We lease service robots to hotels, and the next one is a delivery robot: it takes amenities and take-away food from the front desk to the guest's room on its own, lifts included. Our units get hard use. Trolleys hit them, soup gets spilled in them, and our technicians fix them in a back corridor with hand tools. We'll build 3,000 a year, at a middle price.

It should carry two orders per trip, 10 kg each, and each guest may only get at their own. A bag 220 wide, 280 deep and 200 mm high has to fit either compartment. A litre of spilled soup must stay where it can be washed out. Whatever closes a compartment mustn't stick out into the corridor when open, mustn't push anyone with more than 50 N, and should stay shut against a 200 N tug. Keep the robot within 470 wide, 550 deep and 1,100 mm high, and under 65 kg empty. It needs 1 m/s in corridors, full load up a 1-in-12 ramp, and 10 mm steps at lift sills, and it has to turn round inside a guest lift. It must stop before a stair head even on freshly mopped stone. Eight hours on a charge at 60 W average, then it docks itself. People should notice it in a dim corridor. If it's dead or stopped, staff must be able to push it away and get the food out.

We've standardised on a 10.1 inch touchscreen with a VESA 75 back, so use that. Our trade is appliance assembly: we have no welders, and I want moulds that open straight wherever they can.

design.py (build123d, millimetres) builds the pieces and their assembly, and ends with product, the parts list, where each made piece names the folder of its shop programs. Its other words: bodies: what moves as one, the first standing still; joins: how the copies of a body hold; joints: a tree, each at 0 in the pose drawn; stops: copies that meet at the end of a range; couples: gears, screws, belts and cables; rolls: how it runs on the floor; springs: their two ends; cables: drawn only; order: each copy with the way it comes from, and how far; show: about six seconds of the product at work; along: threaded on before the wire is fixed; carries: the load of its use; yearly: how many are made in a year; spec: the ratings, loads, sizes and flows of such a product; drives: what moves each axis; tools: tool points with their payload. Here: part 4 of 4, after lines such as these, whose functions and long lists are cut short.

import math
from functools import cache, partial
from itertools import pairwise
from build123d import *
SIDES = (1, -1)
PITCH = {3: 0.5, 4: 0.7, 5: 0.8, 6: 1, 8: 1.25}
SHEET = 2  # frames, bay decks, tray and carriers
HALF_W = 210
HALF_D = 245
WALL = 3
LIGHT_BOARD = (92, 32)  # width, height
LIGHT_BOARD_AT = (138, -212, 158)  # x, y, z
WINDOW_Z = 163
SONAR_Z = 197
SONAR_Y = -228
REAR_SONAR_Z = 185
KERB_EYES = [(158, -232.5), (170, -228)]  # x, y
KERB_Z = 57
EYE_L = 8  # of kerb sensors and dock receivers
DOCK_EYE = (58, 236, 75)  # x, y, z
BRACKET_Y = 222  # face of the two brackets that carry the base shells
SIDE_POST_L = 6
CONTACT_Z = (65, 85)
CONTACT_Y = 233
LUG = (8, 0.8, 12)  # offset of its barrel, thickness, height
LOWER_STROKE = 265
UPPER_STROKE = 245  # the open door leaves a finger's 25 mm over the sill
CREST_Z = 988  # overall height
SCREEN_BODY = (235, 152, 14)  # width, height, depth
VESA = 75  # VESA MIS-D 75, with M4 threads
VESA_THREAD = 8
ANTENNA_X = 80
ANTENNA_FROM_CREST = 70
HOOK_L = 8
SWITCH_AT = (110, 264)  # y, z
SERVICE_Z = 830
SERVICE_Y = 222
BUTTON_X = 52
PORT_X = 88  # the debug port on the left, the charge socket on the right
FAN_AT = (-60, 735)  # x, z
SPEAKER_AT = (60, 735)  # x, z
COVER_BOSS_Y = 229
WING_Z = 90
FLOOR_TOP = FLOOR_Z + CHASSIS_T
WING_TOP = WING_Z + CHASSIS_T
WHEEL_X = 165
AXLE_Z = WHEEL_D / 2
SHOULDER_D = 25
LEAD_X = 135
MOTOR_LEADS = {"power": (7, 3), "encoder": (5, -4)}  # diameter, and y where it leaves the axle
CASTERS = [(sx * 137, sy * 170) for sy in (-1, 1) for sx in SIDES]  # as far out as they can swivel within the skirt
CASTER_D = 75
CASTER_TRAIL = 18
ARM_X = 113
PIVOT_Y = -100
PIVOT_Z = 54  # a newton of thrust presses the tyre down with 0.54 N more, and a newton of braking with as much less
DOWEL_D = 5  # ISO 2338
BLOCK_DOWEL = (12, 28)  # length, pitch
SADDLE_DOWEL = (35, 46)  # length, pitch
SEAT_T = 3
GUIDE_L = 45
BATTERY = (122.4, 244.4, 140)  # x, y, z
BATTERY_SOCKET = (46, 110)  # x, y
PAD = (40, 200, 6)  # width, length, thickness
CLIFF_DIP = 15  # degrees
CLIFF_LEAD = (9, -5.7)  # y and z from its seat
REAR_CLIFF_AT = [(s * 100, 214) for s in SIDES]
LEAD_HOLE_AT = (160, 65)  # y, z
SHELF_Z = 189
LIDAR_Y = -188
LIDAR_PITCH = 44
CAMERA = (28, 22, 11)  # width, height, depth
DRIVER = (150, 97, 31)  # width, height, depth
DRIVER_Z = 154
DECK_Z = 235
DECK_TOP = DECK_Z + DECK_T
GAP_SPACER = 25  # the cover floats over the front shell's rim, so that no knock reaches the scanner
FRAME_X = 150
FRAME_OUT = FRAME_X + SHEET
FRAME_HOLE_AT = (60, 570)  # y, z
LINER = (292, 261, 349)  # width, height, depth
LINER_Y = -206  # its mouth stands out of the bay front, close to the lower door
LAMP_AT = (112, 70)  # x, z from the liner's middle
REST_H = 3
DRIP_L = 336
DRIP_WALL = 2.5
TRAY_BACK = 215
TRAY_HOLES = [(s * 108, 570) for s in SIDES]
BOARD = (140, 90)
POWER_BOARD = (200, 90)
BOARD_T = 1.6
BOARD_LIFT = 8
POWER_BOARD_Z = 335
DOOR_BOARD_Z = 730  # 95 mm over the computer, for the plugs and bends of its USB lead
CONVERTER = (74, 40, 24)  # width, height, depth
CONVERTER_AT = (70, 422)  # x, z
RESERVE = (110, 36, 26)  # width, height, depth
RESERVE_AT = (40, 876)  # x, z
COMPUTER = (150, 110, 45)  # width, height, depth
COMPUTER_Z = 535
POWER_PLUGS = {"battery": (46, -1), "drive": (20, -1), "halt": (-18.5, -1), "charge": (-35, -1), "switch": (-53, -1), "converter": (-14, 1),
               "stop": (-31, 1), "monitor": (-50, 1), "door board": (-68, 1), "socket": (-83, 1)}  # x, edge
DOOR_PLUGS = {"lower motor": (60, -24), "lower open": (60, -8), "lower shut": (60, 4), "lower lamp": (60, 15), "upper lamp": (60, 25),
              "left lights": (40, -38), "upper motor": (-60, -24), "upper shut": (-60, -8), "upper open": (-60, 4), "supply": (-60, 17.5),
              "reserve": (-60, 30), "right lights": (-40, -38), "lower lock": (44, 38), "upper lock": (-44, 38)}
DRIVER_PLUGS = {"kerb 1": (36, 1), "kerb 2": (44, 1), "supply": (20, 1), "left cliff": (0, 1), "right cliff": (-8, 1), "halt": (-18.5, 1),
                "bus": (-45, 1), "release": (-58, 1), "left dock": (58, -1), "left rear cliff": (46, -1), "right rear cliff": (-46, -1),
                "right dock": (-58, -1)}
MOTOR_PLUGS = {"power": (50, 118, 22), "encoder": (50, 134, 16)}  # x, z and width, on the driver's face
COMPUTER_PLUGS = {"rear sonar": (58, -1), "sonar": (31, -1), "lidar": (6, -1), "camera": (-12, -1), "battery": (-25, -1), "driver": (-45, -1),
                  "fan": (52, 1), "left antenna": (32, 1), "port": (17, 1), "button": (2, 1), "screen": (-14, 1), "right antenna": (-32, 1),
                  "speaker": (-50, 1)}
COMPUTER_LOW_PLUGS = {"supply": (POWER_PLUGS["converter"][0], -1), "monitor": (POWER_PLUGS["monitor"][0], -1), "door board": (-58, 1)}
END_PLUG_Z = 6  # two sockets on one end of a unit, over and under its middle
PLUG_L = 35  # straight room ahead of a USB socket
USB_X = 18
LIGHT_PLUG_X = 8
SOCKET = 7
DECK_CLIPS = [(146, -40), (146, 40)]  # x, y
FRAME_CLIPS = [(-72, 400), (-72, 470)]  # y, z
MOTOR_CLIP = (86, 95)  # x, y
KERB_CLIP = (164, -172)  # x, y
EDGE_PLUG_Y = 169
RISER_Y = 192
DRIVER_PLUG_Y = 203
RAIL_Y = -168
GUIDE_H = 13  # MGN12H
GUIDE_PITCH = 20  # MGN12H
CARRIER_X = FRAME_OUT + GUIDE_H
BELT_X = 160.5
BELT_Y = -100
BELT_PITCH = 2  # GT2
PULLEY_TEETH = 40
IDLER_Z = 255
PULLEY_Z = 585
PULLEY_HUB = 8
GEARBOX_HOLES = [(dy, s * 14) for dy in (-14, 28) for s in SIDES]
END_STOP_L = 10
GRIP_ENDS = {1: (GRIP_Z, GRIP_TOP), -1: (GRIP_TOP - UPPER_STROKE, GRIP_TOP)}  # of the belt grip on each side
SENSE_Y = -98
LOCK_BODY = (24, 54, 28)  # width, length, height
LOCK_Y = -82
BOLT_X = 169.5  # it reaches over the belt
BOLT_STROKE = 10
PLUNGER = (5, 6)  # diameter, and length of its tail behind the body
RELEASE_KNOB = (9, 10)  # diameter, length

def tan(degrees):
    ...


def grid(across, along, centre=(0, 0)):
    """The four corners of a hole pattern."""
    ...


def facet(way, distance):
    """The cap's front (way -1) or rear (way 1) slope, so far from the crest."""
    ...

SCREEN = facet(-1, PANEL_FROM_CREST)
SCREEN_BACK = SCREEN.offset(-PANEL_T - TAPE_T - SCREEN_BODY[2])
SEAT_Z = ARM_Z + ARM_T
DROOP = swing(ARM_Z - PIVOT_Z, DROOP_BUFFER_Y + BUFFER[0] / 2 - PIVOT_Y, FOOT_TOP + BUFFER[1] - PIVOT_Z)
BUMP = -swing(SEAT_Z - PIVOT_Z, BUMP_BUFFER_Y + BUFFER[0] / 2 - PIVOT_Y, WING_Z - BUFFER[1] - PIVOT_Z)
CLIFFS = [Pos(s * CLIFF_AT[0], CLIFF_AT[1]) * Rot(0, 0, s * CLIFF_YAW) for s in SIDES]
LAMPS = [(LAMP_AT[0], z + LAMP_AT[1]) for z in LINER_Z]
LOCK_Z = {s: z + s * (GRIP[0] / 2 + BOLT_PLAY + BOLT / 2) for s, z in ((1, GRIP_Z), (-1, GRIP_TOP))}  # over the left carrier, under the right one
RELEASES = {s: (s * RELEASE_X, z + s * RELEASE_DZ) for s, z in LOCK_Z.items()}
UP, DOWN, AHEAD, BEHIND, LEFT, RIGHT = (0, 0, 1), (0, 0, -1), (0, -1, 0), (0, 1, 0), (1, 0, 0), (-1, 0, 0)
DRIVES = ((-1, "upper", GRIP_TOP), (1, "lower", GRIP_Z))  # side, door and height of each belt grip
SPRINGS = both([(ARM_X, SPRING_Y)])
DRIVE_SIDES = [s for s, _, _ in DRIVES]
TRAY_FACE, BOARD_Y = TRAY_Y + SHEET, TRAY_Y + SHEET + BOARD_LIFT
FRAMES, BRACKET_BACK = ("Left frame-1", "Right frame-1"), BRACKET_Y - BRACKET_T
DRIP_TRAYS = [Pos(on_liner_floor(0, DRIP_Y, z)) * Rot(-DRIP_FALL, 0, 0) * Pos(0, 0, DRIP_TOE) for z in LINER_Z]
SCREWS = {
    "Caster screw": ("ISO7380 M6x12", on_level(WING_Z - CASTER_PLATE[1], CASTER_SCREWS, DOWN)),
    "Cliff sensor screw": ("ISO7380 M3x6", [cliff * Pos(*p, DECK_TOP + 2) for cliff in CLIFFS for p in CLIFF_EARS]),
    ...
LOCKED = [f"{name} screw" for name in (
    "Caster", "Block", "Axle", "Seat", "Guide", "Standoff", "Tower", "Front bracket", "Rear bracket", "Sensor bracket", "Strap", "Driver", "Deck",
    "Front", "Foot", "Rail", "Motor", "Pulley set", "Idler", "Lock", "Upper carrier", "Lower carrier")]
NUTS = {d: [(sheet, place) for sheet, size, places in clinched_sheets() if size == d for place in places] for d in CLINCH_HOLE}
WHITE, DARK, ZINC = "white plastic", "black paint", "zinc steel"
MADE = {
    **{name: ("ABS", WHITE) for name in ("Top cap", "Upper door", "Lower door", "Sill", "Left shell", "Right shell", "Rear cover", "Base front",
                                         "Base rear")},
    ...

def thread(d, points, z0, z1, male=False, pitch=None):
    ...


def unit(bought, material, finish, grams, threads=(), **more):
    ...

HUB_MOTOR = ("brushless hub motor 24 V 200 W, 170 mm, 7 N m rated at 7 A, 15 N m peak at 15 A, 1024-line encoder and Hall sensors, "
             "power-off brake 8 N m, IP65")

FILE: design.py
CASTER = f"low swivel castor {CASTER_D} mm, {WING_Z} mm high, polyurethane, ball race, 40 kg"
GUIDE = "MGN12H profile rail 430 mm with two blocks"
DOOR_MOTOR = "worm gear motor 24 V 15 W, 50:1, 90 rpm, 0.5 N m rated, 1 N m peak, Hall encoder, suppression capacitors"
DOOR_LOCK = "solenoid bolt 24 V 8 W, 10 mm stroke, locked without power by its spring, holds 400 N, with release cord and knob"
IDLER = "GT2 idler 40 teeth with ball bearings and spacer sleeve"
BLACK, AXIS = "black plastic", [(0, 0)]
BOUGHT = {
    "Hub motor stator": unit(HUB_MOTOR, "steel", "steel", 1900),
    "Hub motor rotor": unit(HUB_MOTOR, "aluminium", "dark grey paint", 1500),
    "Tyre": unit(HUB_MOTOR, "rubber", "black rubber", 400),
    "Caster plate": unit(CASTER, "steel", ZINC, 170),
    "Caster fork": unit(CASTER, "steel", ZINC, 130),
    "Caster wheel": unit(CASTER, "TPU", "dark grey plastic", 130),
    "Pivot bush": unit("flanged plain bush 10 x 12 x 5, bore E10 once pressed in", "acetal (POM)", "dark grey plastic", 0.5),
    "Pin clip": {"bought": "DIN6799 9"},
    "Arm buffer": unit("rubber buffer 15 x 10 with M4 stud", "rubber", "black rubber", 5, thread(4, AXIS, 0, -10, True)),
    "Stop post": {"bought": f"STANDOFF M4x{SHEET + END_STOP_L}"},
    "Side post": {"bought": f"STANDOFF M4x{SIDE_POST_L}"},
    "Block dowel": {"bought": f"ISO2338 {DOWEL_D}x{BLOCK_DOWEL[0]}"},
    "Saddle dowel": {"bought": f"ISO2338 {DOWEL_D}x{SADDLE_DOWEL[0]}"},
    "Float sleeve": unit("flanged spacer sleeve 3.7 x 5 x 2.2", "brass", "nickel", 0.5),
    "Door buffer": unit("rubber sleeve 7 x 12 x 10", "rubber", "black rubber", 1),
    "Strap stud, thread lock": unit("slotted shoulder screw DIN 923 M4 x 2.5", "steel", ZINC, 2, thread(4, AXIS, 0, -6, True)),
    "Gap spacer": unit("hexagon spacer M3 x 25, male and female", "steel", ZINC, 5,
                       thread(3, AXIS, 0, -6, True) + thread(3, AXIS, GAP_SPACER, GAP_SPACER - 7)),
    "Cable lug": unit("ring lug M4 for 2.5 mm2, bent 90 degrees", "copper", "nickel", 1.5),
    "Trunk edging": unit("edge protector grommet strip for 3 mm sheet", "rubber", "black rubber", 6),
    "Chassis grommet": unit("cable grommet 16 x 4", "rubber", "black rubber", 1),
    "Frame grommet": unit("cable grommet 16 x 2", "rubber", "black rubber", 1),
    "Tray grommet": unit("cable grommet 22 x 2", "rubber", "black rubber", 1.5),
    "Trunk saddle": unit("self-adhesive wire saddle 26 x 24", "PA6", WHITE, 2),
    "Wire saddle": unit("self-adhesive wire saddle 26 x 38", "PA6", WHITE, 2),
    "Wire clip": unit("self-adhesive wire saddle 10 x 16", "PA6", WHITE, 1),
    "Battery": unit("LiFePO4 battery 25.6 V 24 Ah 614 Wh, with protection board, thermistor and CAN", "ABS", "#24508f plastic", 6400),
    "Lidar": unit("2D lidar scanner 25 m, class 1, 12 V 3 W", "PC", BLACK, 190, thread(3, grid(LIDAR_PITCH, LIDAR_PITCH), 0, 6)),
    "Camera": unit("time-of-flight depth camera with infrared emitter, 90 x 75 degrees, USB 5 V 2 W", "aluminium", "dark grey paint", 50),
    "Dock receiver": unit("infrared beacon receiver 6 mm, 5 V", "PC", BLACK, 1),
    "Reserve battery": unit("NiMH reserve battery 24 V 0.7 Ah 17 Wh, with its own charger and fuse", "ABS", "#24508f plastic", 280),
    "Sonar": unit("ultrasonic range sensor with two transducers behind a flat mesh, 5 V", "ABS", "#9a9894 plastic", 12),
    "Kerb sensor": unit("infrared barrel sensor 6 mm, 5 V", "PC", BLACK, 1),
    "Cliff sensor": unit(f"time-of-flight range sensor 8 m, 2 degree beam, 250 Hz, 5 V, in a {CLIFF_DIP} degree mount", "ABS", BLACK, 8),
    "Rear cliff sensor": unit("infrared cliff sensor 5 V", "ABS", BLACK, 6),
    "Wheel driver": unit("two-channel servo driver 24 V, 15 A rated and 30 A peak a channel, supply current limit, quick-stop input, "
                         "two brake outputs with a release input, CAN", "aluminium", "dark grey paint", 450),
    "Computer": unit("fanless computer 12 V 25 W with Wi-Fi, 4G, CAN, inertial sensor, 24 V inputs, and isolated outputs that its hardware "
                     "watchdog opens", "aluminium", "dark grey paint", 850),
    "Converter": unit("DC-DC converter 24 V to 12 V 5 A", "aluminium", "aluminium", 130),
    "Touchscreen": unit("projected capacitive touchscreen display 10.1 inch without lens, for a bonded cover glass up to 3 mm, 12 V 6 W", "glass",
                        "#6cc4f2 plastic", 600, thread(4, grid(VESA, VESA), 0, VESA_THREAD)),
    "Black panel": unit("toughened cover glass 280 x 185 x 2, edges ground", "glass", "clear", 260),
    "Antenna": unit("self-adhesive antenna for Wi-Fi and 4G", "PET", BLACK, 2),
    "Door rail": unit(GUIDE, "steel", "steel", 280),
    "Guide block": unit(GUIDE, "steel", "steel", 54, thread(3, grid(GUIDE_PITCH, GUIDE_PITCH), GUIDE_H, GUIDE_H - 3.5)),
    "Door motor": unit(DOOR_MOTOR, "steel", ZINC, 350, thread(3, GEARBOX_HOLES, 0, -7)),
    "Door motor shaft": unit(DOOR_MOTOR, "steel", "steel", 10),
    "Pulley": unit("GT2 pulley 40 teeth on a slip clutch 0.9 N m, 6 mm bore", "aluminium", "aluminium", 35,
                   [{"male": False, "d": 4, "pitch": PITCH[4], "from": [9, 0, PULLEY_HUB], "to": [3, 0, PULLEY_HUB]}]),
    "Idler": unit(IDLER, "aluminium", "aluminium", 12),
    "Idler sleeve": unit(IDLER, "steel", "steel", 7),
    "Door belt": unit("GT2 toothed belt 6 x 740, endless", "rubber", "black rubber", 7),
    "End switch": unit("inductive proximity sensor 24 V, range 2.5 mm", "PBT-GF30", "#e08a1e plastic", 4),
    "Door lock": unit(DOOR_LOCK, "steel", ZINC, 130),
    "Lock bolt": unit(DOOR_LOCK, "steel", "steel", 35),
    "Release knob": unit("knob for a 1 mm release cord", "PA6", "#c0281e plastic", 0.5),
    "Bay lamp": unit("snap-in LED lamp 24 V 0.5 W", "PC", WHITE, 6),
    **{name: {"bought": "FOOT 10x3"} for name in ("Liner rest", "Drip tray stop")},
    "Main switch": unit("snap-in rocker switch 22 x 30, 24 V 30 A", "PA6", BLACK, 14),
    **{f"Clinch nut M{d}": {"bought": f"CLINCH M{d}"} for d in NUTS},
    "Board standoff": {"bought": f"STANDOFF M3x{SHEET + BOARD_LIFT}"},
    "Fan": unit("fan 60 x 15, 12 V 1.2 W", "PBT-GF30", BLACK, 35),
    "Speaker": unit("boxed loudspeaker 4 ohm 3 W", "ABS", BLACK, 55),
    "Emergency stop button": unit("latching emergency stop head 22 mm", "PA6", "#c0281e plastic", 30, thread(22, AXIS, -WALL, -14, True, 1.5)),
    "Stop contact block": unit("contact block 2 NC 24 V 3 A with mounting ring", "PA6", "#e0b81e plastic", 35, thread(22, AXIS, 0, -12, False, 1.5)),
    "Push button": unit("push button 19 mm, 24 V 2 A", "stainless steel", "stainless steel", 20, thread(19, AXIS, 0, -30, True, 1)),
    "Button nut": unit("panel nut M19 x 1", "brass", "nickel", 4, thread(19, AXIS, 0, 3, False, 1)),
    "Debug port": unit("USB-C panel socket 12 mm", "PA6", BLACK, 5, thread(12, AXIS, 0, -20, True, 1)),
    "Charge socket": {"bought": "JACK 5.5x2.1"},
    "Socket nut": unit("panel nut M8 x 1", "brass", "nickel", 1, thread(8, AXIS, 0, 3, False, 1)),
    "Port nut": unit("panel nut M12 x 1", "brass", "nickel", 2, thread(12, AXIS, 0, 3, False, 1)),
}


def label(name):
    return f"{name}, thread lock" if name in LOCKED else name


def named(name, *numbers):
    """Copies of a piece by their numbers; all of them for a screw."""
    return [f"{label(name)}-{n}" for n in numbers or range(1, len(SCREWS[name][1]) + 1)]


def share(name, k, parts=2):
    """The k-th of so many equal shares of a screw's copies."""
    names = named(name)
    return names[k * len(names) // parts:(k + 1) * len(names) // parts]


def put(names, way, travel):
    return {"put": [names] if isinstance(names, str) else names, "from": list(way), "travel": travel}


def along_axes(placed, travel):
    """The steps that put copies in along the z axes of their places, one for each direction."""
    ways = {}
    for copy, place in placed:
        ways.setdefault(tuple(round(v, 4) + 0 for v in place.z_axis.direction), []).append(copy)
    return [put(names, way, travel) for way, names in ways.items()]


def screwed(name, names=None, beyond=1):
    size, places = SCREWS[name]
    return along_axes([pair for pair in zip(named(name), places) if names is None or pair[0] in names], float(size.split("x")[1]) + beyond)


CLINCHED = [(f"Clinch nut M{d}-{n}", sheet, place) for d, nuts in NUTS.items() for n, (sheet, place) in enumerate(nuts, 1)]


def clinched(sheet):
    """A sheet, and the steps that press its nuts in."""
    return [put(sheet, UP, 10), *along_axes([(copy, place) for copy, on, place in CLINCHED if on == sheet], 6)]


def group(name, steps, way, travel):
    """Builds something aside, and puts it in."""
    return [{"group": name, "steps": steps}, put("@" + name, way, travel)]


def suspension_steps(k, s):
    """A wheel with its arm and pivot block is built aside, and goes in from below."""
    n, out, pair = k + 1, (s, 0, 0), (2 * k + 1, 2 * k + 2)
    block = [put(f"Pivot block-{n}", UP, 10), put([*named("Block dowel", *pair), f"Arm buffer-{n}"], UP, 15)]
    saddle = [put(f"Axle saddle-{n}", UP, 10), put(named("Saddle dowel", *pair), UP, 40)]
    return [*group(f"suspension {n}", [
        *clinched(f"Swing arm-{n}"), put(f"Pivot bush-{pair[0]}", RIGHT, 8), put(f"Pivot bush-{pair[1]}", LEFT, 8),
        put(f"Spring seat-{n}", UP, 15), *screwed("Seat screw", share("Seat screw", k)),
        *group(f"block {n}", block, AHEAD, 80), put(f"Pivot pin-{n}", out, 56), put(f"Pin clip-{n}", UP, 20),
        *group(f"saddle {n}", saddle, UP, 10), put([f"Hub motor stator-{n}", f"Hub motor rotor-{n}", f"Tyre-{n}"], UP, 25),
        put(f"Axle cap-{n}", UP, 20), *screwed("Axle screw", share("Axle screw", k))], DOWN, 140)]


def light_steps(k, way):
    inside = [-v for v in way]
    return [put([f"Diffuser A-{k + 1}", f"Diffuser B-{k + 1}"], way, 50), put(named("Light board", 2 * k + 1, 2 * k + 2), inside, 30),
            *screwed("Light screw", share("Light screw", k)), put(f"Sonar-{k + 1}", inside, 20), *screwed("Sonar screw", share("Sonar screw", k))]


def drive_steps(k, s):
    n, out, inward, side = k + 1, (s, 0, 0), (-s, 0, 0), SIDES.index(s)
    return [put([f"Door rail-{side + 1}", *named("Guide block", side + 1, side + 3)], out, 20), *screwed("Rail screw", share("Rail screw", side)),
            put([f"Door motor-{n}", f"Door motor shaft-{n}"], inward, 25), *screwed("Motor screw", share("Motor screw", k)),
            put(f"Pulley-{n}", out, 20), *screwed("Pulley set screw", share("Pulley set screw", k)),
            put([f"Idler-{n}", f"Idler sleeve-{n}"], out, 20), *screwed("Idler screw", share("Idler screw", k)),
            put(named("Door buffer", 2 * n - 1, 2 * n) + named("Wire clip", 2 * side + 5, 2 * side + 6), out, 15),
            put(named("End switch", 2 * side + 1, 2 * side + 2), out, 15), *screwed("Switch screw", share("Switch screw", side)),
            put(f"Frame grommet-{side + 1}", out, 8),
            # The endless belt is looped over both wheels while the motor is slid down in its slots
            {"put": [f"Door belt-{n}"], "in_place": "threaded"}, put(f"Belt grip-{n}", out, 15)]


def lock_steps(k, s):
    return [put([f"Door lock-{k + 1}", f"Lock bolt-{k + 1}"], (s, 0, 0), 30), *screwed("Lock screw", share("Lock screw", k))]


def frame_steps(s):
    first = 2 * DRIVE_SIDES.index(s) + 1
    return [*clinched(FRAMES[SIDES.index(s)]), put(named("Stop post", first, first + 1), (-s, 0, 0), 15)]


def shell_steps(k, shell, *more):
    """A side shell is offered up a little too far back, and slid ahead onto its hooks."""
    s, name = SIDES[k], shell.lower()
    rails = [step for n in (1, 2) for step in group(f"{name} rail {n}", clinched(f"{shell} rail-{n}"), (-s, 0, 0), 20)]
    steps = [put(f"{shell}-1", UP, 10), put(f"Slot strip-{k + 1}", (-s, 0, 0), 40), *more, *rails,
             *screwed("Shell screw", share("Shell screw", k))]
    return [{"group": name, "steps": steps}, {"put": ["@" + name], "path": [[0, HOOK_L + 1, 0], [70 * s, 0, 0]]}]


def bay_steps(n):
    """A liner is lifted over its rests, and let down along its draft as its mouth passes the bay front."""
    steps = [put(f"Bay liner-{n}", AHEAD, 10), put(f"Bay lamp-{n}", AHEAD, 20), put(named("Drip tray stop", 2 * n - 1, 2 * n), UP, 10),
             {"put": [f"Drip tray-{n}"], "path": [[0, 0, 2 * REST_H], [0, -LINER[2], 0]]}]
    return [{"group": f"bay {n}", "steps": steps}, {"put": [f"@bay {n}"], "path": [[0, 22, 0.45], [0, 0, REST_H], [0, 390, 0]]}]


ORDER = [
    *clinched("Chassis-1"), put(named("Side post", 1, 2), RIGHT, 10), put(named("Side post", 3, 4), LEFT, 10),
    put(named("Strap stud, thread lock", 1, 2) + named("Wire clip", 9, 10, 11), UP, 8),
    *[put([f"Caster {part}-{n}" for part in ("plate", "fork", "wheel")], DOWN, 60) for n in (1, 2, 3, 4)], *screwed("Caster screw"),
    put(named("Rear cliff sensor", 1, 2) + named("Arm buffer", 3, 4), DOWN, 15), *screwed("Rear cliff sensor screw"),
    put("Chassis grommet-1", RIGHT, 10), put("Chassis grommet-2", LEFT, 10),
    *[step for k, s in enumerate(SIDES) for step in suspension_steps(k, s)], *screwed("Block screw"),
    put(named("Standoff", 1, 2, 3, 4), UP, 80), *screwed("Standoff screw"),
    put("Battery pad-2", RIGHT, 15), put("Battery pad-3", LEFT, 15), put(named("Suspension spring", 1, 2), UP, 110),
    *group("tower", [
        *frame_steps(1), *[step for n in (1, 2, 3) for step in group(f"bay deck {n}", clinched(f"Bay deck-{n}"), RIGHT, 20)],
        *group("right frame", frame_steps(-1), RIGHT, 20), *screwed("Deck screw"),
        put("Bay front-1", AHEAD, 20), *screwed("Front screw"), put(named("Liner rest", 1, 2, 3, 4, 5, 6), UP, 10),
        *group("base deck", [put("Base deck-1", UP, 10), put(named("Side post", 5, 6), RIGHT, 10), put(named("Side post", 7, 8), LEFT, 10),
                             put("Trunk edging-1", UP, 8), put(named("Spring guide", 1, 2), DOWN, 10), *screwed("Guide screw"),
                             put(named("Cliff sensor", 1, 2), UP, 15), *screwed("Cliff sensor screw"),
                             put(named("Wire clip", 1, 2, 3, 4) + named("Trunk saddle", 1, 2), DOWN, 15)], DOWN, 30),
        *screwed("Foot screw"), {"put": ["Sill-1"], "path": [[0, 0, 5], [0, -70, 0]]}, *screwed("Sill screw"),
        *[step for k, s in enumerate(DRIVE_SIDES) for step in drive_steps(k, s)]], UP, 100),
    *screwed("Tower screw"),
    *group("battery", [put("Battery-1", UP, 10), put("Battery pad-1", DOWN, 10),
                       *group("strap", [*clinched("Battery strap-1"), put("Battery pad-4", DOWN, 20)], UP, 160)], BEHIND, 400),
    *screwed("Strap screw"),
    *group("driver", [put("Rear bracket-1", UP, 10), put("Wheel driver-1", AHEAD, 35), *screwed("Driver screw")], BEHIND, 70),
    *screwed("Rear bracket screw"),
    *group("sensors", [put("Sensor bracket-1", UP, 10), put("Lidar-1", UP, 10), *screwed("Lidar screw"), put("Camera-1", AHEAD, 10),
                       *screwed("Camera screw"), put("Camera gasket-1", AHEAD, 10), put(named("Gap spacer", 1, 2, 3, 4), UP, 8),
                       put("Gap cover-1", UP, 30), *screwed("Gap cover screw")], AHEAD, 110), *screwed("Sensor bracket screw"),
    *group("nose", [put("Base front-1", AHEAD, 10), *light_steps(0, AHEAD), put("Sensor window-1", AHEAD, 10),
                    put(named("Kerb sensor", 1, 2), AHEAD, 15), put("Nose bracket-1", BEHIND, 30), *screwed("Nose screw")], AHEAD, 260),
    *screwed("Front bracket screw"),
    *group("lower door", [put("Lower door-1", AHEAD, 10), put(["Lower door lining-1", "Lower carrier-1", "Lower drive carrier-1"], BEHIND, 20),
                          put(named("Float sleeve", 4, 5, 6), BEHIND, 8), *screwed("Lower door screw")], AHEAD, 130),
    put("Upper carrier-1", LEFT, 50), put("Upper drive carrier-1", RIGHT, 50),
    *screwed("Lower carrier screw"), *screwed("Upper carrier screw"), *screwed("Grip screw"),
    *[step for k, s in enumerate(DRIVE_SIDES) for step in lock_steps(k, s)],
    *group("upper door", [put("Upper door-1", AHEAD, 10), put("Upper door lining-1", BEHIND, 20)], AHEAD, 60),
    put(named("Float sleeve", 1, 2, 3), BEHIND, 8), *screwed("Upper door screw"),
    *group("cap", [put("Top cap-1", UP, 10), put(named("Antenna", 1, 2), DOWN, 90),
                   *group("screen", [put(f"{name}-1", SCREEN.z_dir, 10) for name in ("Touchscreen", "Screen tape", "Black panel")], UP, 50),
                   put("Screen bracket-1", DOWN, 80), *screwed("Screen screw"), *screwed("Screen bracket screw")], UP, 50), *screwed("Cap screw"),
    *bay_steps(1), *bay_steps(2),
    *group("electronics", [
        *clinched("Electronics tray-1"), put(named("Board standoff", *range(1, 13)), AHEAD, 12),
        put(named("Tray grommet", 1, 2, 3, 4) + named("Wire saddle", 1, 2), BEHIND, 8),
        put(["Power board-1", "Door board-1", "Converter-1", "Computer-1", "Reserve battery-1"], BEHIND, 65),
        *screwed("Board screw"), *screwed("Unit screw")], BEHIND, 100),
    *screwed("Tray screw"), *screwed("Liner screw"), put(named("Release knob", 1, 2), BEHIND, 15),
    *shell_steps(0, "Left shell"), *shell_steps(1, "Right shell", put("Main switch-1", RIGHT, 25)), *screwed("Shell rail screw"),
    *group("base rear", [put("Base rear-1", BEHIND, 10), *light_steps(1, BEHIND), put(named("Dock receiver", 1, 2), BEHIND, 15),
                         put(named("Charge contact", 1, 2), BEHIND, 15), *screwed("Contact screw"), put(named("Cable lug", 1, 2), AHEAD, 10),
                         *screwed("Lug screw")], BEHIND, 250),
    *screwed("Tail screw"), *screwed("Side screw"),
    *group("rear cover", [
        put("Rear cover-1", BEHIND, 10), put(["Fan-1", "Speaker-1"], AHEAD, 40), *screwed("Fan screw"), *screwed("Speaker screw"),
        put(["Emergency stop button-1", "Debug port-1", "Charge socket-1", *named("Push button", 1, 2)], BEHIND, 35),
        put(["Stop contact block-1", "Port nut-1", "Socket nut-1", *named("Button nut", 1, 2)], AHEAD, 35)], BEHIND, 80),
    *screwed("Cover screw"),
]

BODIES, JOINTS, STOPS, COUPLES, MOTOR_DRIVES = {"base": ["Chassis-1"]}, [], [], [], []


def joint(name, kind, on, members, at, axis, **more):
    BODIES[name] = members
    JOINTS.append({"name": name, "type": kind, "on": on, "moves": name, "at": list(at), "axis": list(axis), **more})


for k, (s, side) in enumerate(zip(SIDES, ("left", "right"))):
    n = k + 1
    arm = [f"{piece}-{n}" for piece in ("Swing arm", "Axle saddle", "Axle cap", "Hub motor stator", "Spring seat", label("Seat screw"))]
    arm += [*named("Pivot bush", 2 * n - 1, 2 * n), *named("Saddle dowel", 2 * n - 1, 2 * n), *share("Axle screw", k),
            *[copy for copy, sheet, _ in CLINCHED if sheet == arm[0]]]
    joint(f"{side} arm", "hinge", "base", arm, (s * ARM_X, PIVOT_Y, PIVOT_Z), LEFT, range=[-DROOP, BUMP])
    joint(f"{side} wheel", "hinge", f"{side} arm", [f"Hub motor rotor-{n}", f"Tyre-{n}"], (s * WHEEL_X, 0, AXLE_Z), LEFT)
    STOPS += [{"joint": f"{side} arm", "at": -DROOP, "between": [f"Swing arm-{n}", f"Arm buffer-{n}"]},
              {"joint": f"{side} arm", "at": BUMP, "between": [f"Swing arm-{n}", f"Arm buffer-{n + 2}"]}]
    MOTOR_DRIVES.append({"joint": f"{side} wheel", "by": [f"Hub motor stator-{n}", f"Hub motor rotor-{n}"], "rated": 7, "peak": 15, "speed": 810,
                         "brake": True})

for n, (x, y) in enumerate(CASTERS, 1):
    joint(f"caster swivel {n}", "hinge", "base", [f"Caster fork-{n}"], (x, y, WING_Z), UP)
    joint(f"caster wheel {n}", "hinge", f"caster swivel {n}", [f"Caster wheel-{n}"], (x, y + CASTER_TRAIL, CASTER_D / 2), LEFT)

for k, (s, level_name, grip_z) in enumerate(DRIVES):
    n, title, name, lock = k + 1, level_name.title(), f"{level_name} door", f"{level_name} lock"
    travel = [z - grip_z for z in GRIP_ENDS[s]]
    members = [f"{title} door-1", f"{title} carrier-1", f"{title} drive carrier-1", f"Belt grip-{n}", *named("Guide block", 2 * n - 1, 2 * n),
               *named(f"{title} carrier screw"), *named(f"{title} door screw"), *share("Grip screw", k), f"{title} door lining-1",
               *named("Float sleeve", 3 * n - 2, 3 * n - 1, 3 * n)]
    joint(lock, "slide", "base", [f"Lock bolt-{n}"], (s * BOLT_X, LOCK_Y, LOCK_Z[s]), BEHIND, range=[0, BOLT_STROKE])
    joint(name, "slide", "base", members, (s * CARRIER_X, RAIL_Y, grip_z), UP, range=travel, after={lock: BOLT_STROKE})
    joint(f"{level_name} pulley", "hinge", "base", [f"Pulley-{n}", f"Door motor shaft-{n}", *share("Pulley set screw", k)],
          (s * BELT_X, BELT_Y, PULLEY_Z), RIGHT)
    joint(f"{level_name} idler", "hinge", "base", [f"Idler-{n}"], (s * BELT_X, BELT_Y, IDLER_Z), RIGHT)
    STOPS += [{"joint": name, "at": end, "between": [f"Belt grip-{n}", f"Door buffer-{2 * k + e}"]} for e, end in enumerate(travel, 1)]
    STOPS += [{"joint": lock, "at": end, "between": [f"Lock bolt-{n}", f"Door lock-{n}"]} for end in (0, BOLT_STROKE)]
    COUPLES += [{"follows": f"{level_name} pulley", "drive": name, "ratio": 360 / (PULLEY_TEETH * BELT_PITCH),
                 "between": [f"Pulley-{n}", f"Belt grip-{n}"], "belt": f"Door belt-{n}"},
                {"follows": f"{level_name} idler", "drive": f"{level_name} pulley", "between": [f"Idler-{n}", f"Pulley-{n}"],
                 "belt": f"Door belt-{n}"}]
    MOTOR_DRIVES.append({"joint": name, "by": [f"Door motor-{n}", f"Door motor shaft-{n}"], "rated": 39, "peak": 40, "speed": 120})
    MOTOR_DRIVES.append({"joint": lock, "by": [f"Door lock-{n}", f"Lock bolt-{n}"], "rated": 3, "peak": 3, "speed": 200})

JOINS = [
    *[[f"Pivot bush-{n}", f"Swing arm-{(n + 1) // 2}", "press"] for n in (1, 2, 3, 4)],
    *[[f"Battery pad-{n}", on, "glue"] for n, on in enumerate(("Battery-1", "Chassis-1", "Chassis-1", "Battery strap-1"), 1)],
    *[[f"Diffuser {kind}-{n}", shell, "glue"] for kind in "AB" for n, shell in ((1, "Base front-1"), (2, "Base rear-1"))],
    *[[copy, "Base front-1", "glue"] for copy in ("Sensor window-1", *named("Kerb sensor", 1, 2))],
    *[[copy, "Base rear-1", "glue"] for copy in named("Dock receiver", 1, 2)],
    *[[copy, "Top cap-1", "glue"] for copy in named("Antenna", 1, 2)],
    *[["Screen tape-1", copy, "glue"] for copy in ("Top cap-1", "Black panel-1", "Touchscreen-1")],
    # The film of optically clear adhesive between sensor and cover glass is part of the sensor's height
    ["Touchscreen-1", "Black panel-1", "glue"], ["Camera gasket-1", "Camera-1", "glue"],
    *[[f"{door_name} lining-1", f"{door_name}-1", "glue"] for door_name in ("Upper door", "Lower door")],
    *[[f"Drip tray stop-{n}", f"Bay liner-{(n + 1) // 2}", "glue"] for n in (1, 2, 3, 4)],
    *[[f"Drip tray-{n}", f"Bay liner-{n}", "rests"] for n in (1, 2)],
    *[[f"{kind} dowel-{n}", f"{on}-{(n + 1) // 2}", "press"] for kind, on in (("Block", "Pivot block"), ("Saddle", "Axle saddle"))
      for n in (1, 2, 3, 4)],
    ["Slot strip-1", "Left shell-1", "glue"], ["Slot strip-2", "Right shell-1", "glue"], ["Main switch-1", "Right shell-1", "snap"],
    *[[f"Liner rest-{n}", f"Bay deck-{(n + 2) // 3}", "glue"] for n in range(1, 7)],
    *[[f"{saddle}-{n}", on, "glue"] for saddle, on in (("Trunk saddle", "Base deck-1"), ("Wire saddle", "Electronics tray-1")) for n in (1, 2)],
    *[[f"Wire clip-{n}", on, "glue"]
      for n, on in enumerate(["Base deck-1"] * 4 + ["Left frame-1"] * 2 + ["Right frame-1"] * 2 + ["Chassis-1"] * 3, 1)],
    *[[f"Bay lamp-{n}", f"Bay liner-{n}", "snap"] for n in (1, 2)],
    # Nuts, standoffs and posts are self-clinching: the sheet flows into their undercut, and no interference holds them
    *[[copy, sheet, "press"] for copy, sheet, _ in CLINCHED],
    *[[copy, "Electronics tray-1", "press"] for copy in named("Board standoff", *range(1, 13))],
    *[[f"Side post-{n}", "Chassis-1" if n < 5 else "Base deck-1", "press"] for n in range(1, 9)],
    *[[f"Stop post-{n}", FRAMES[n < 3], "press"] for n in (1, 2, 3, 4)],
    # The rubber sleeves are stretched over their posts
    *[[f"Door buffer-{n}", f"Stop post-{n}", "press"] for n in (1, 2, 3, 4)],
]


def cable(d, finish, *corners):
    """A cable on the base through these corners, bent to 3.4 diameters."""
    points, radius = [Vector(corner) for corner in corners], 3.4 * d
    ways = [(b - a).normalized() for a, b in pairwise(points)]
    through = [(points[0], ways[0])]
    for corner, (before, after) in zip(points[1:], pairwise(ways)):
        angle = before.get_angle(after)
        start, axis, steps = corner - before * radius * tan(angle / 2), Axis((0, 0, 0), before.cross(after)), math.ceil(angle / 31)
        spoke = before.cross(axis.direction) * radius
        through += [(start - spoke + spoke.rotate(axis, angle * k / steps), before.rotate(axis, angle * k / steps)) for k in range(steps + 1)]
    through.append((points[-1], ways[-1]))
    return {"d": d, "finish": finish, "through": [["base", [round(v, 2) for v in at], [round(v, 4) for v in way]] for at, way in through]}


def plug(table, name, y, z, height, aside=0):
    """The mouth of a socket on the upper or lower edge of something so high."""
    x, edge = table[name]
    return x + aside, y, z + edge * height / 2


def power_plug(name, aside=0):
    return plug(POWER_PLUGS, name, EDGE_PLUG_Y, POWER_BOARD_Z, POWER_BOARD[1] - SOCKET, aside)


def driver_plug(name, aside=0):
    return plug(DRIVER_PLUGS, name, DRIVER_PLUG_Y, DRIVER_Z, DRIVER[1] + SOCKET, aside)


def computer_plug(name):
    table, y = (COMPUTER_PLUGS, RISER_Y) if name in COMPUTER_PLUGS else (COMPUTER_LOW_PLUGS, EDGE_PLUG_Y)
    return plug(table, name, y, COMPUTER_Z, COMPUTER[1] + SOCKET)


def end_plug(at, size, level):
    """The mouth of the upper (level 1) or lower socket on the right end of a unit on the tray."""
    return at[0] - (size[0] + SOCKET) / 2, EDGE_PLUG_Y, at[1] + level * END_PLUG_Z


def door_plug(name, height=7):
    x, z = DOOR_PLUGS[name]
    return x, BOARD_Y + BOARD_T + height, DOOR_BOARD_Z + z


def run(start, *moves):
    """Corners from start on; each move names the coordinates that change."""
    corners = [tuple(start)]
    for move in moves:
        corners.append(tuple(move.get(axis, old) for axis, old in zip("xyz", corners[-1])))
    return corners


def to(x=None, y=None, z=None):
    return {axis: value for axis, value in zip("xyz", (x, y, z)) if value is not None}


RED, CORD, GREY = "#c0281e plastic", "black rubber", "grey plastic"
TRUNK_Z, BACK_LANE_Y, BATTERY_PLUG = 215, 207, (*BATTERY_SOCKET, FLOOR_TOP + PAD[2] + BATTERY[2] + SOCKET)
LIGHT_PLUG_Y, LIGHT_PLUG_Z, LIGHT_LOOP_Z = 2.4 - LIGHT_BOARD_AT[1], LIGHT_BOARD_AT[2] - LIGHT_BOARD[1] / 2, 125


def supply_cables():
    for pole, colour, contact_z in ((1, RED, CONTACT_Z[1]), (-1, CORD, CONTACT_Z[0])):
        yield cable(4.5, colour, *run(power_plug("battery", pole * 3.6), to(z=BATTERY_PLUG[2]), to(y=BATTERY_PLUG[1])))
        yield cable(4.5, colour, *run(power_plug("drive", -pole * 3.6), to(z=268), to(y=DRIVER_PLUG_Y, z=228), to(z=driver_plug("supply")[2])))
        yield cable(3, colour, *run(power_plug("charge", -pole * 2.5), to(z=contact_z), to(-LUG[0], 200), to(y=CONTACT_Y - LUG[2])))
    yield cable(5, CORD, *run(power_plug("switch"), to(z=244), to(-110, 200), to(-168), to(y=SWITCH_AT[0], z=SWITCH_AT[1]), to(22 - HALF_W)))
    for socket, level in ((power_plug("converter"), -1), (computer_plug("supply"), 1)):
        x, _, z = end_plug(CONVERTER_AT, CONVERTER, level)
        yield cable(5, CORD, *run(socket, to(z=z), to(x)))
    x, y, z = door_plug("supply", 11)
    yield cable(5, CORD, *run(power_plug("door board"), to(z=410), to(-82, z=450), to(z=620), to(y=200, z=670), to(x, z=z), to(y=y)))
    yield cable(4, RED, *run(power_plug("socket"), to(z=410), to(-98, 165, 450), to(z=780), to(-PORT_X, 176, SERVICE_Z), to(y=SERVICE_Y - 13)))
    yield cable(4, RED, *run(power_plug("stop"), to(z=405), to(y=BACK_LANE_Y, z=460), to(z=640), to(-22, z=700), to(z=745), to(0, 194, 785),
                             to(z=SERVICE_Z - 20)))
    yield cable(4, GREY, power_plug("monitor"), computer_plug("monitor"))
    yield cable(2.5, GREY, *run(power_plug("halt"), to(z=268), to(y=DRIVER_PLUG_Y, z=228)), driver_plug("halt"))
    yield cable(3, GREY, *run(door_plug("reserve"), to(y=183), to(z=785), to(-68, EDGE_PLUG_Y, 815), to(z=RESERVE_AT[1] + END_PLUG_Z)),
                end_plug(RESERVE_AT, RESERVE, 1))
    yield cable(3, GREY, *run(end_plug(RESERVE_AT, RESERVE, -1), to(3 - BUTTON_X), to(z=SERVICE_Z), to(y=SERVICE_Y - 30)))
    x, y, z = driver_plug("release")
    yield cable(3, GREY, *run((-3 - BUTTON_X, SERVICE_Y - 30, SERVICE_Z), to(y=172), to(z=805), to(-90, EDGE_PLUG_Y, 785), to(z=500), to(y=196, z=460),
                              to(z=300), to(x, 190, 268), to(y=y, z=228), to(z=z)))

def motor_leads(s, side):
    """Each lead lies in a clip on the wing, and rises from there in a loop that follows the arm."""
    clip_x, clip_y = MOTOR_CLIP
    for kind, clip_z, loop_y, loop_z in (("power", 99.5, 38, 132), ("encoder", 107, 30, 143)):
        (d, y), (x, z, _) = MOTOR_LEADS[kind], MOTOR_PLUGS[kind]
        lead = cable(d, CORD, *run((s * x, BRACKET_BACK - DRIVER[2] - SOCKET / 2, z), to(y=152), to(s * clip_x, clip_y + 22, clip_z),
                                   to(y=clip_y - 18), to(s * (clip_x - 4), loop_y - 20, loop_z), to(s * LEAD_X, y), to(z=AXLE_Z + SHOULDER_D / 2 - 3)))
        for point in lead["through"]:
            point[0] = f"{side} arm" if abs(point[1][0]) > ARM_X - 3 else "base"
        yield lead


def base_cables():
    for s, side, cliff, (rear_x, rear_y) in zip(SIDES, ("left", "right"), CLIFFS, REAR_CLIFF_AT):
        yield from motor_leads(s, side)
        inlet = [(cliff * Pos(0, CLIFF_LEAD[0] + reach, DECK_TOP + CLIFF_LEAD[1])).position for reach in (62, 0)]
        yield cable(2.5, GREY, *run(driver_plug(f"{side} cliff"), to(z=229), to(y=-85)), *inlet)
        yield cable(2.5, GREY, *run(driver_plug(f"{side} rear cliff"), to(z=LEAD_HOLE_AT[1]), to(y=LEAD_HOLE_AT[0]), to(s * 80),
                                    to(y=rear_y - 22, z=WING_Z - 8), to(s * 78, rear_y), to(rear_x - s * 10)))
        yield cable(2, GREY, *run(driver_plug(f"{side} dock"), to(z=DOCK_EYE[2]), to(y=DOCK_EYE[1] - EYE_L)))
        for pole, colour in ((1, RED), (-1, CORD)):
            x, y, z = door_plug(f"{side} lights")
            inner, outer = (s * (LIGHT_BOARD_AT[0] + offset) + pole for offset in (-LIGHT_PLUG_X, LIGHT_PLUG_X))
            yield cable(1.6, colour, *run((x + pole, y, z), to(y=BACK_LANE_Y), to(z=330), to(s * 66 + pole, 200, 270), to(z=226 + s * pole),
                                          to(s * 108 + pole, 198), to(z=LIGHT_LOOP_Z - s * pole), to(inner, LIGHT_PLUG_Y), to(z=LIGHT_PLUG_Z)))
            yield cable(1.6, colour, *run((outer, LIGHT_PLUG_Y, LIGHT_PLUG_Z), to(z=LIGHT_LOOP_Z), to(y=170), to(y=100, z=228), to(y=-100),
                                          to(y=-170, z=LIGHT_LOOP_Z), to(y=-LIGHT_PLUG_Y), to(z=LIGHT_PLUG_Z)))
    for k, ((x, y), aside) in enumerate(zip(KERB_EYES, (-1.5, 1.5)), 1):
        clip_x, clip_y = KERB_CLIP
        yield cable(2, GREY, *run((x, y + EYE_L, KERB_Z), to(y=y + EYE_L + 7), to(z=WING_TOP + 9), to(clip_x + aside, clip_y - 12), to(y=clip_y + 12),
                                  to(DECK_CLIPS[0][0] + aside, -85, 221), to(y=70), to(driver_plug(f"kerb {k}")[0], DRIVER_PLUG_Y, 221 + aside)),
                    driver_plug(f"kerb {k}"))
    yield cable(5, CORD, *run(computer_plug("lidar"), to(z=TRUNK_Z), to(y=-95), to(y=-135, z=SHELF_Z + 11), to(y=LIDAR_Y + 30)))
    yield cable(4, CORD, *run(computer_plug("camera"), to(z=TRUNK_Z), to(y=-95), to(-56, -138, 205), to(z=132), to(y=-180), to(0, -205),
                              to(y=-BRACKET_Y - 6), to(z=WINDOW_Z - CAMERA[1] / 2)))
    yield cable(3, GREY, *run(computer_plug("sonar"), to(z=222), to(y=150), to(7, 100), to(y=-80), to(54, -140, SONAR_Z), to(y=SONAR_Y + 1.5), to(35)))
    yield cable(3, GREY, *run(computer_plug("rear sonar"), to(z=229), to(y=-SONAR_Y - 1.5), to(z=REAR_SONAR_Z), to(35)))
    yield cable(4, GREY, *run(computer_plug("driver"), to(z=262), to(y=DRIVER_PLUG_Y, z=228)), driver_plug("bus"))
    yield cable(4, GREY, *run(computer_plug("battery"), to(z=TRUNK_Z), to(y=155), to(-BATTERY_PLUG[0], 128, BATTERY_PLUG[2]), to(y=BATTERY_PLUG[1])))


def tower_cables():
    for s, door_name, _ in DRIVES:
        (x, z), end_x, sense, (clip_y, clip_z) = TRAY_HOLES[0], s * (FRAME_OUT + 2.5), SENSE_Y + 5, FRAME_CLIPS[1]
        hole_y, lock_back, lock_z = FRAME_HOLE_AT[0], LOCK_Y + LOCK_BODY[1], LOCK_Z[s]
        high, low = ("shut", "open") if door_name == "upper" else ("open", "shut")
        yield cable(5, CORD, *run(door_plug(f"{door_name} motor"), to(y=190), to(s * x), to(z=z - 4), to(y=55),
                                  to(s * (FRAME_X - 16.5), 28, PULLEY_Z), to(y=BELT_Y + 108)))
        yield cable(2.5, GREY, *run(door_plug(f"{door_name} {high}"), to(y=181), to(s * (x - 4)), to(z=z + 3), to(y=hole_y - 3), to(s * 162),
                                    to(y=-20), to(s * 159, -45, GRIP_ENDS[s][1]), to(y=-72), to(end_x, -83), to(y=sense)))
        yield cable(2.5, GREY, *run(door_plug(f"{door_name} {low}"), to(y=181), to(s * (x + 4)), to(z=z + 3), to(y=hole_y + 3), to(s * 168),
                                    to(y=20), to(s * 163, 0, 545), to(z=505), to(y=clip_y), to(z=365), to(end_x, sense + 9, 335),
                                    to(z=GRIP_ENDS[s][0]), to(y=sense)))
        clipped = [to(z=505), to(y=clip_y), to(z=365), to(y=0)] if lock_z < clip_z else []
        yield cable(2.5, RED, *run(door_plug(f"{door_name} lock"), to(y=194), to(s * 100), to(s * x, 181, 690), to(z=z + 3), to(y=hole_y), to(s * 165),
                                   to(y=20), to(s * 157, 0, 555), *clipped, to(z=lock_z), to(y=lock_back)))
        cord = cable(1, "steel", *run((s * BOLT_X, lock_back + PLUNGER[1], lock_z), to(y=10), to(RELEASES[s][0], 190, RELEASES[s][1]),
                                      to(y=TRAY_BACK + RELEASE_KNOB[1])))
        cord["through"][0][0] = f"{door_name} lock"
        yield cord
    lamp_y, (low_lamp, high_lamp) = LINER_Y + LINER[2] + 7, [z for _, z in LAMPS]
    yield cable(3, GREY, *run(door_plug("lower lamp"), to(y=184), to(126), to(z=510), to(LAMP_AT[0], z=low_lamp), to(y=lamp_y)))
    yield cable(3, GREY, *run(door_plug("upper lamp"), to(y=184), to(LAMP_AT[0]), to(z=high_lamp), to(y=lamp_y)))
    x, y, z = computer_plug("door board")
    yield cable(4, CORD, *run((x, y, z), to(z=z + PLUG_L + 14), to(USB_X), to(z=DOOR_BOARD_Z - BOARD[1] / 2)))
    yield cable(3, GREY, *run(computer_plug("button"), to(z=745), to(BUTTON_X, 174, 800), to(z=SERVICE_Z), to(y=SERVICE_Y - 30)))
    yield cable(4, CORD, *run(computer_plug("port"), to(z=735), to(PORT_X, 184, 795), to(z=SERVICE_Z), to(y=SERVICE_Y - 20)))
    yield cable(2.5, GREY, *run(computer_plug("fan"), to(z=640), to(y=COVER_BOSS_Y - 8, z=680), to(z=FAN_AT[1] - 30)))
    yield cable(2.5, GREY, *run(computer_plug("speaker"), to(z=640), to(y=COVER_BOSS_Y - 10, z=680), to(z=SPEAKER_AT[1] - 20)))
    inlet = [SCREEN_BACK.from_local_coords((-ANTENNA_X, SCREEN_BODY[1] / 2 + reach, 4)) for reach in (25, 0)]
    yield cable(6, CORD, *run(computer_plug("screen"), to(z=740), to(-30, z=795), to(z=928), to(-ANTENNA_X, 60)), *inlet)
    for s, side in zip(SIDES, ("left", "right")):
        feed = [facet(1, ANTENNA_FROM_CREST).from_local_coords((s * ANTENNA_X, 0, -WALL - depth)) for depth in (14, 1)]
        yield cable(1.5, CORD, *run(computer_plug(f"{side} antenna"), to(z=740), to(s * 40, 200, 770), to(s * 104, z=800), to(z=920)), *feed)


# Rails
#   Battery 25.6 V, 20 A and 30 A peak, by 4 mm2 cores to the power board. The dock feeds it 6 A through the contacts, and a hand charger 3 A
#     through the charge socket, each by its own diodes and a 10 A fuse.
#   Drive 25.6 V, 30 A fuse and two stop relays in series: by 4 mm2 cores to the wheel driver, which is set to draw 25 A at most, and through
#     a 3 A fuse to the door board's two bridges. The computer closes the first relay, and for 0.5 s a small third one, which charges the rail
#     through a resistor and a PTC fuse. It closes the second only if the rail has come up, and otherwise drops the first.
#   Control 25.6 V, 5 A fuse and main switch: converter, door board, locks, lights, the reserve battery's charger, and the relays' coils.
#   Reserve 24 V, 0.7 Ah: the brake release alone, 0.7 A.
#   12 V 5 A from the converter: computer, and from its outlets screen, lidar and fan.
#   5 V: camera and sonars from the computer, encoders from their drivers.
# Who drives what
#   Hub motors: wheel driver. A 7 mm lead has three phases of 1.5 mm2 (7 A rated, 15 A peak) and the brake; a screened 5 mm lead has encoder
#     and Hall sensors. Both lie in open clips, and unplug with the wheel. The brakes close when the drive rail is cut.
#   Relays: each is closed only while the computer holds its own line of the monitor lead. The computer drops them on a fault of the wheel
#     driver or the bus, and its hardware watchdog does so if it hangs for 0.2 s.
#   Stop button: each of its two contacts feeds the coil of one stop relay, and the second also that of the precharge relay. Either contact
#     halts the wheel driver at once by a line of its own, and the computer backs a moving door off; both relays drop 0.8 s later. The computer
#     drops its lines, and holds them again only after the power button is pressed, and if the monitor lead has shown that no relay is welded.
#   Cliff and kerb sensors, dock receivers: inputs of the wheel driver. Wheel driver and battery talk to the computer by CAN, the door board by USB.
#   Brake release button: while it is held, it feeds the driver's release input from the reserve battery, so that a robot that is stopped,
#     switched off or flat can be pushed.
#   Door motors and their encoders, end switches, bay lamps, light boards: door board. Its bridges limit a door to 40 N up and 25 N down; it
#     creeps over the last 40 mm, and reverses a door that falls behind. Without power a hand pushes an open door away with 70 N, on the
#     pulley's slip clutch.
#   Door locks, 0.33 A each: door board. A bolt is drawn back only while its door leaves or nears the shut position. Behind the rear cover a cord
#     draws it by hand.
#   Lidar, camera, sonars, screen, fan, speaker, power button, debug port, antennas: computer.
CABLES = [*supply_cables(), *base_cables(), *tower_cables()]

product = {
    "name": "Hotel delivery robot",
    "yearly": 3000,
    "pieces": {**{name: {"folder": name.lower().replace(" ", "_"), "material": material, "finish": finish}
                  for name, (material, finish) in MADE.items()},
               **BOUGHT, **{label(name): {"bought": size} for name, (size, _) in SCREWS.items()},
               "Side screw": {"bought": SCREWS["Side screw"][0], "finish": "white paint"}},
    "bodies": BODIES,
    "joins": JOINS,
    "joints": JOINTS,
    "stops": STOPS,
    "couples": COUPLES,
    "drives": MOTOR_DRIVES,
    "springs": [{"copy": f"Suspension spring-{n}", "from": [f"{side} arm", [x, y, SEAT_Z + SEAT_T]], "to": ["base", [x, y, DECK_Z - GUIDE_L]]}
                for n, side, (x, y) in zip((1, 2), ("left", "right"), SPRINGS)],
    "rolls": {"along": list(AHEAD), "wheels": [["left wheel", "Tyre-1"], ["right wheel", "Tyre-2"],
                                               *[[f"caster wheel {n}", f"Caster wheel-{n}"] for n in (1, 2, 3, 4)]]},
    "tools": [{"on": f"Drip tray-{n}", "at": list((tray * Pos(0, DRIP_L / 2, DRIP_WALL)).position), "payload_kg": 10}
              for n, tray in enumerate(DRIP_TRAYS, 1)],
    "carries": [{"on": [f"Drip tray-{n}"], "newtons": 100} for n in (1, 2)],
    "cables": CABLES,
    "order": ORDER,
    "show": [{"light": True, "seconds": 0.3}, {"move": {"roll": 500}, "seconds": 1.5},
             *[{"move": {f"{name} {part}": value}, "seconds": seconds} for name, stroke in (("upper", -UPPER_STROKE), ("lower", LOWER_STROKE))
               for part, value, seconds in (("lock", BOLT_STROKE, 0.1), ("door", stroke, 1.1), ("door", 0, 1), ("lock", 0, 0.1))],
             {"move": {"roll": 0}, "seconds": 1.2}],
    "spec": {"size": [2 * HALF_W, 2 * HALF_D, CREST_Z], "grams": 58000, "volts": 25.6, "watts": 60, "run_hours": 8,
             "mates": [["Screen bracket-1", "VESA 75"]]},
}
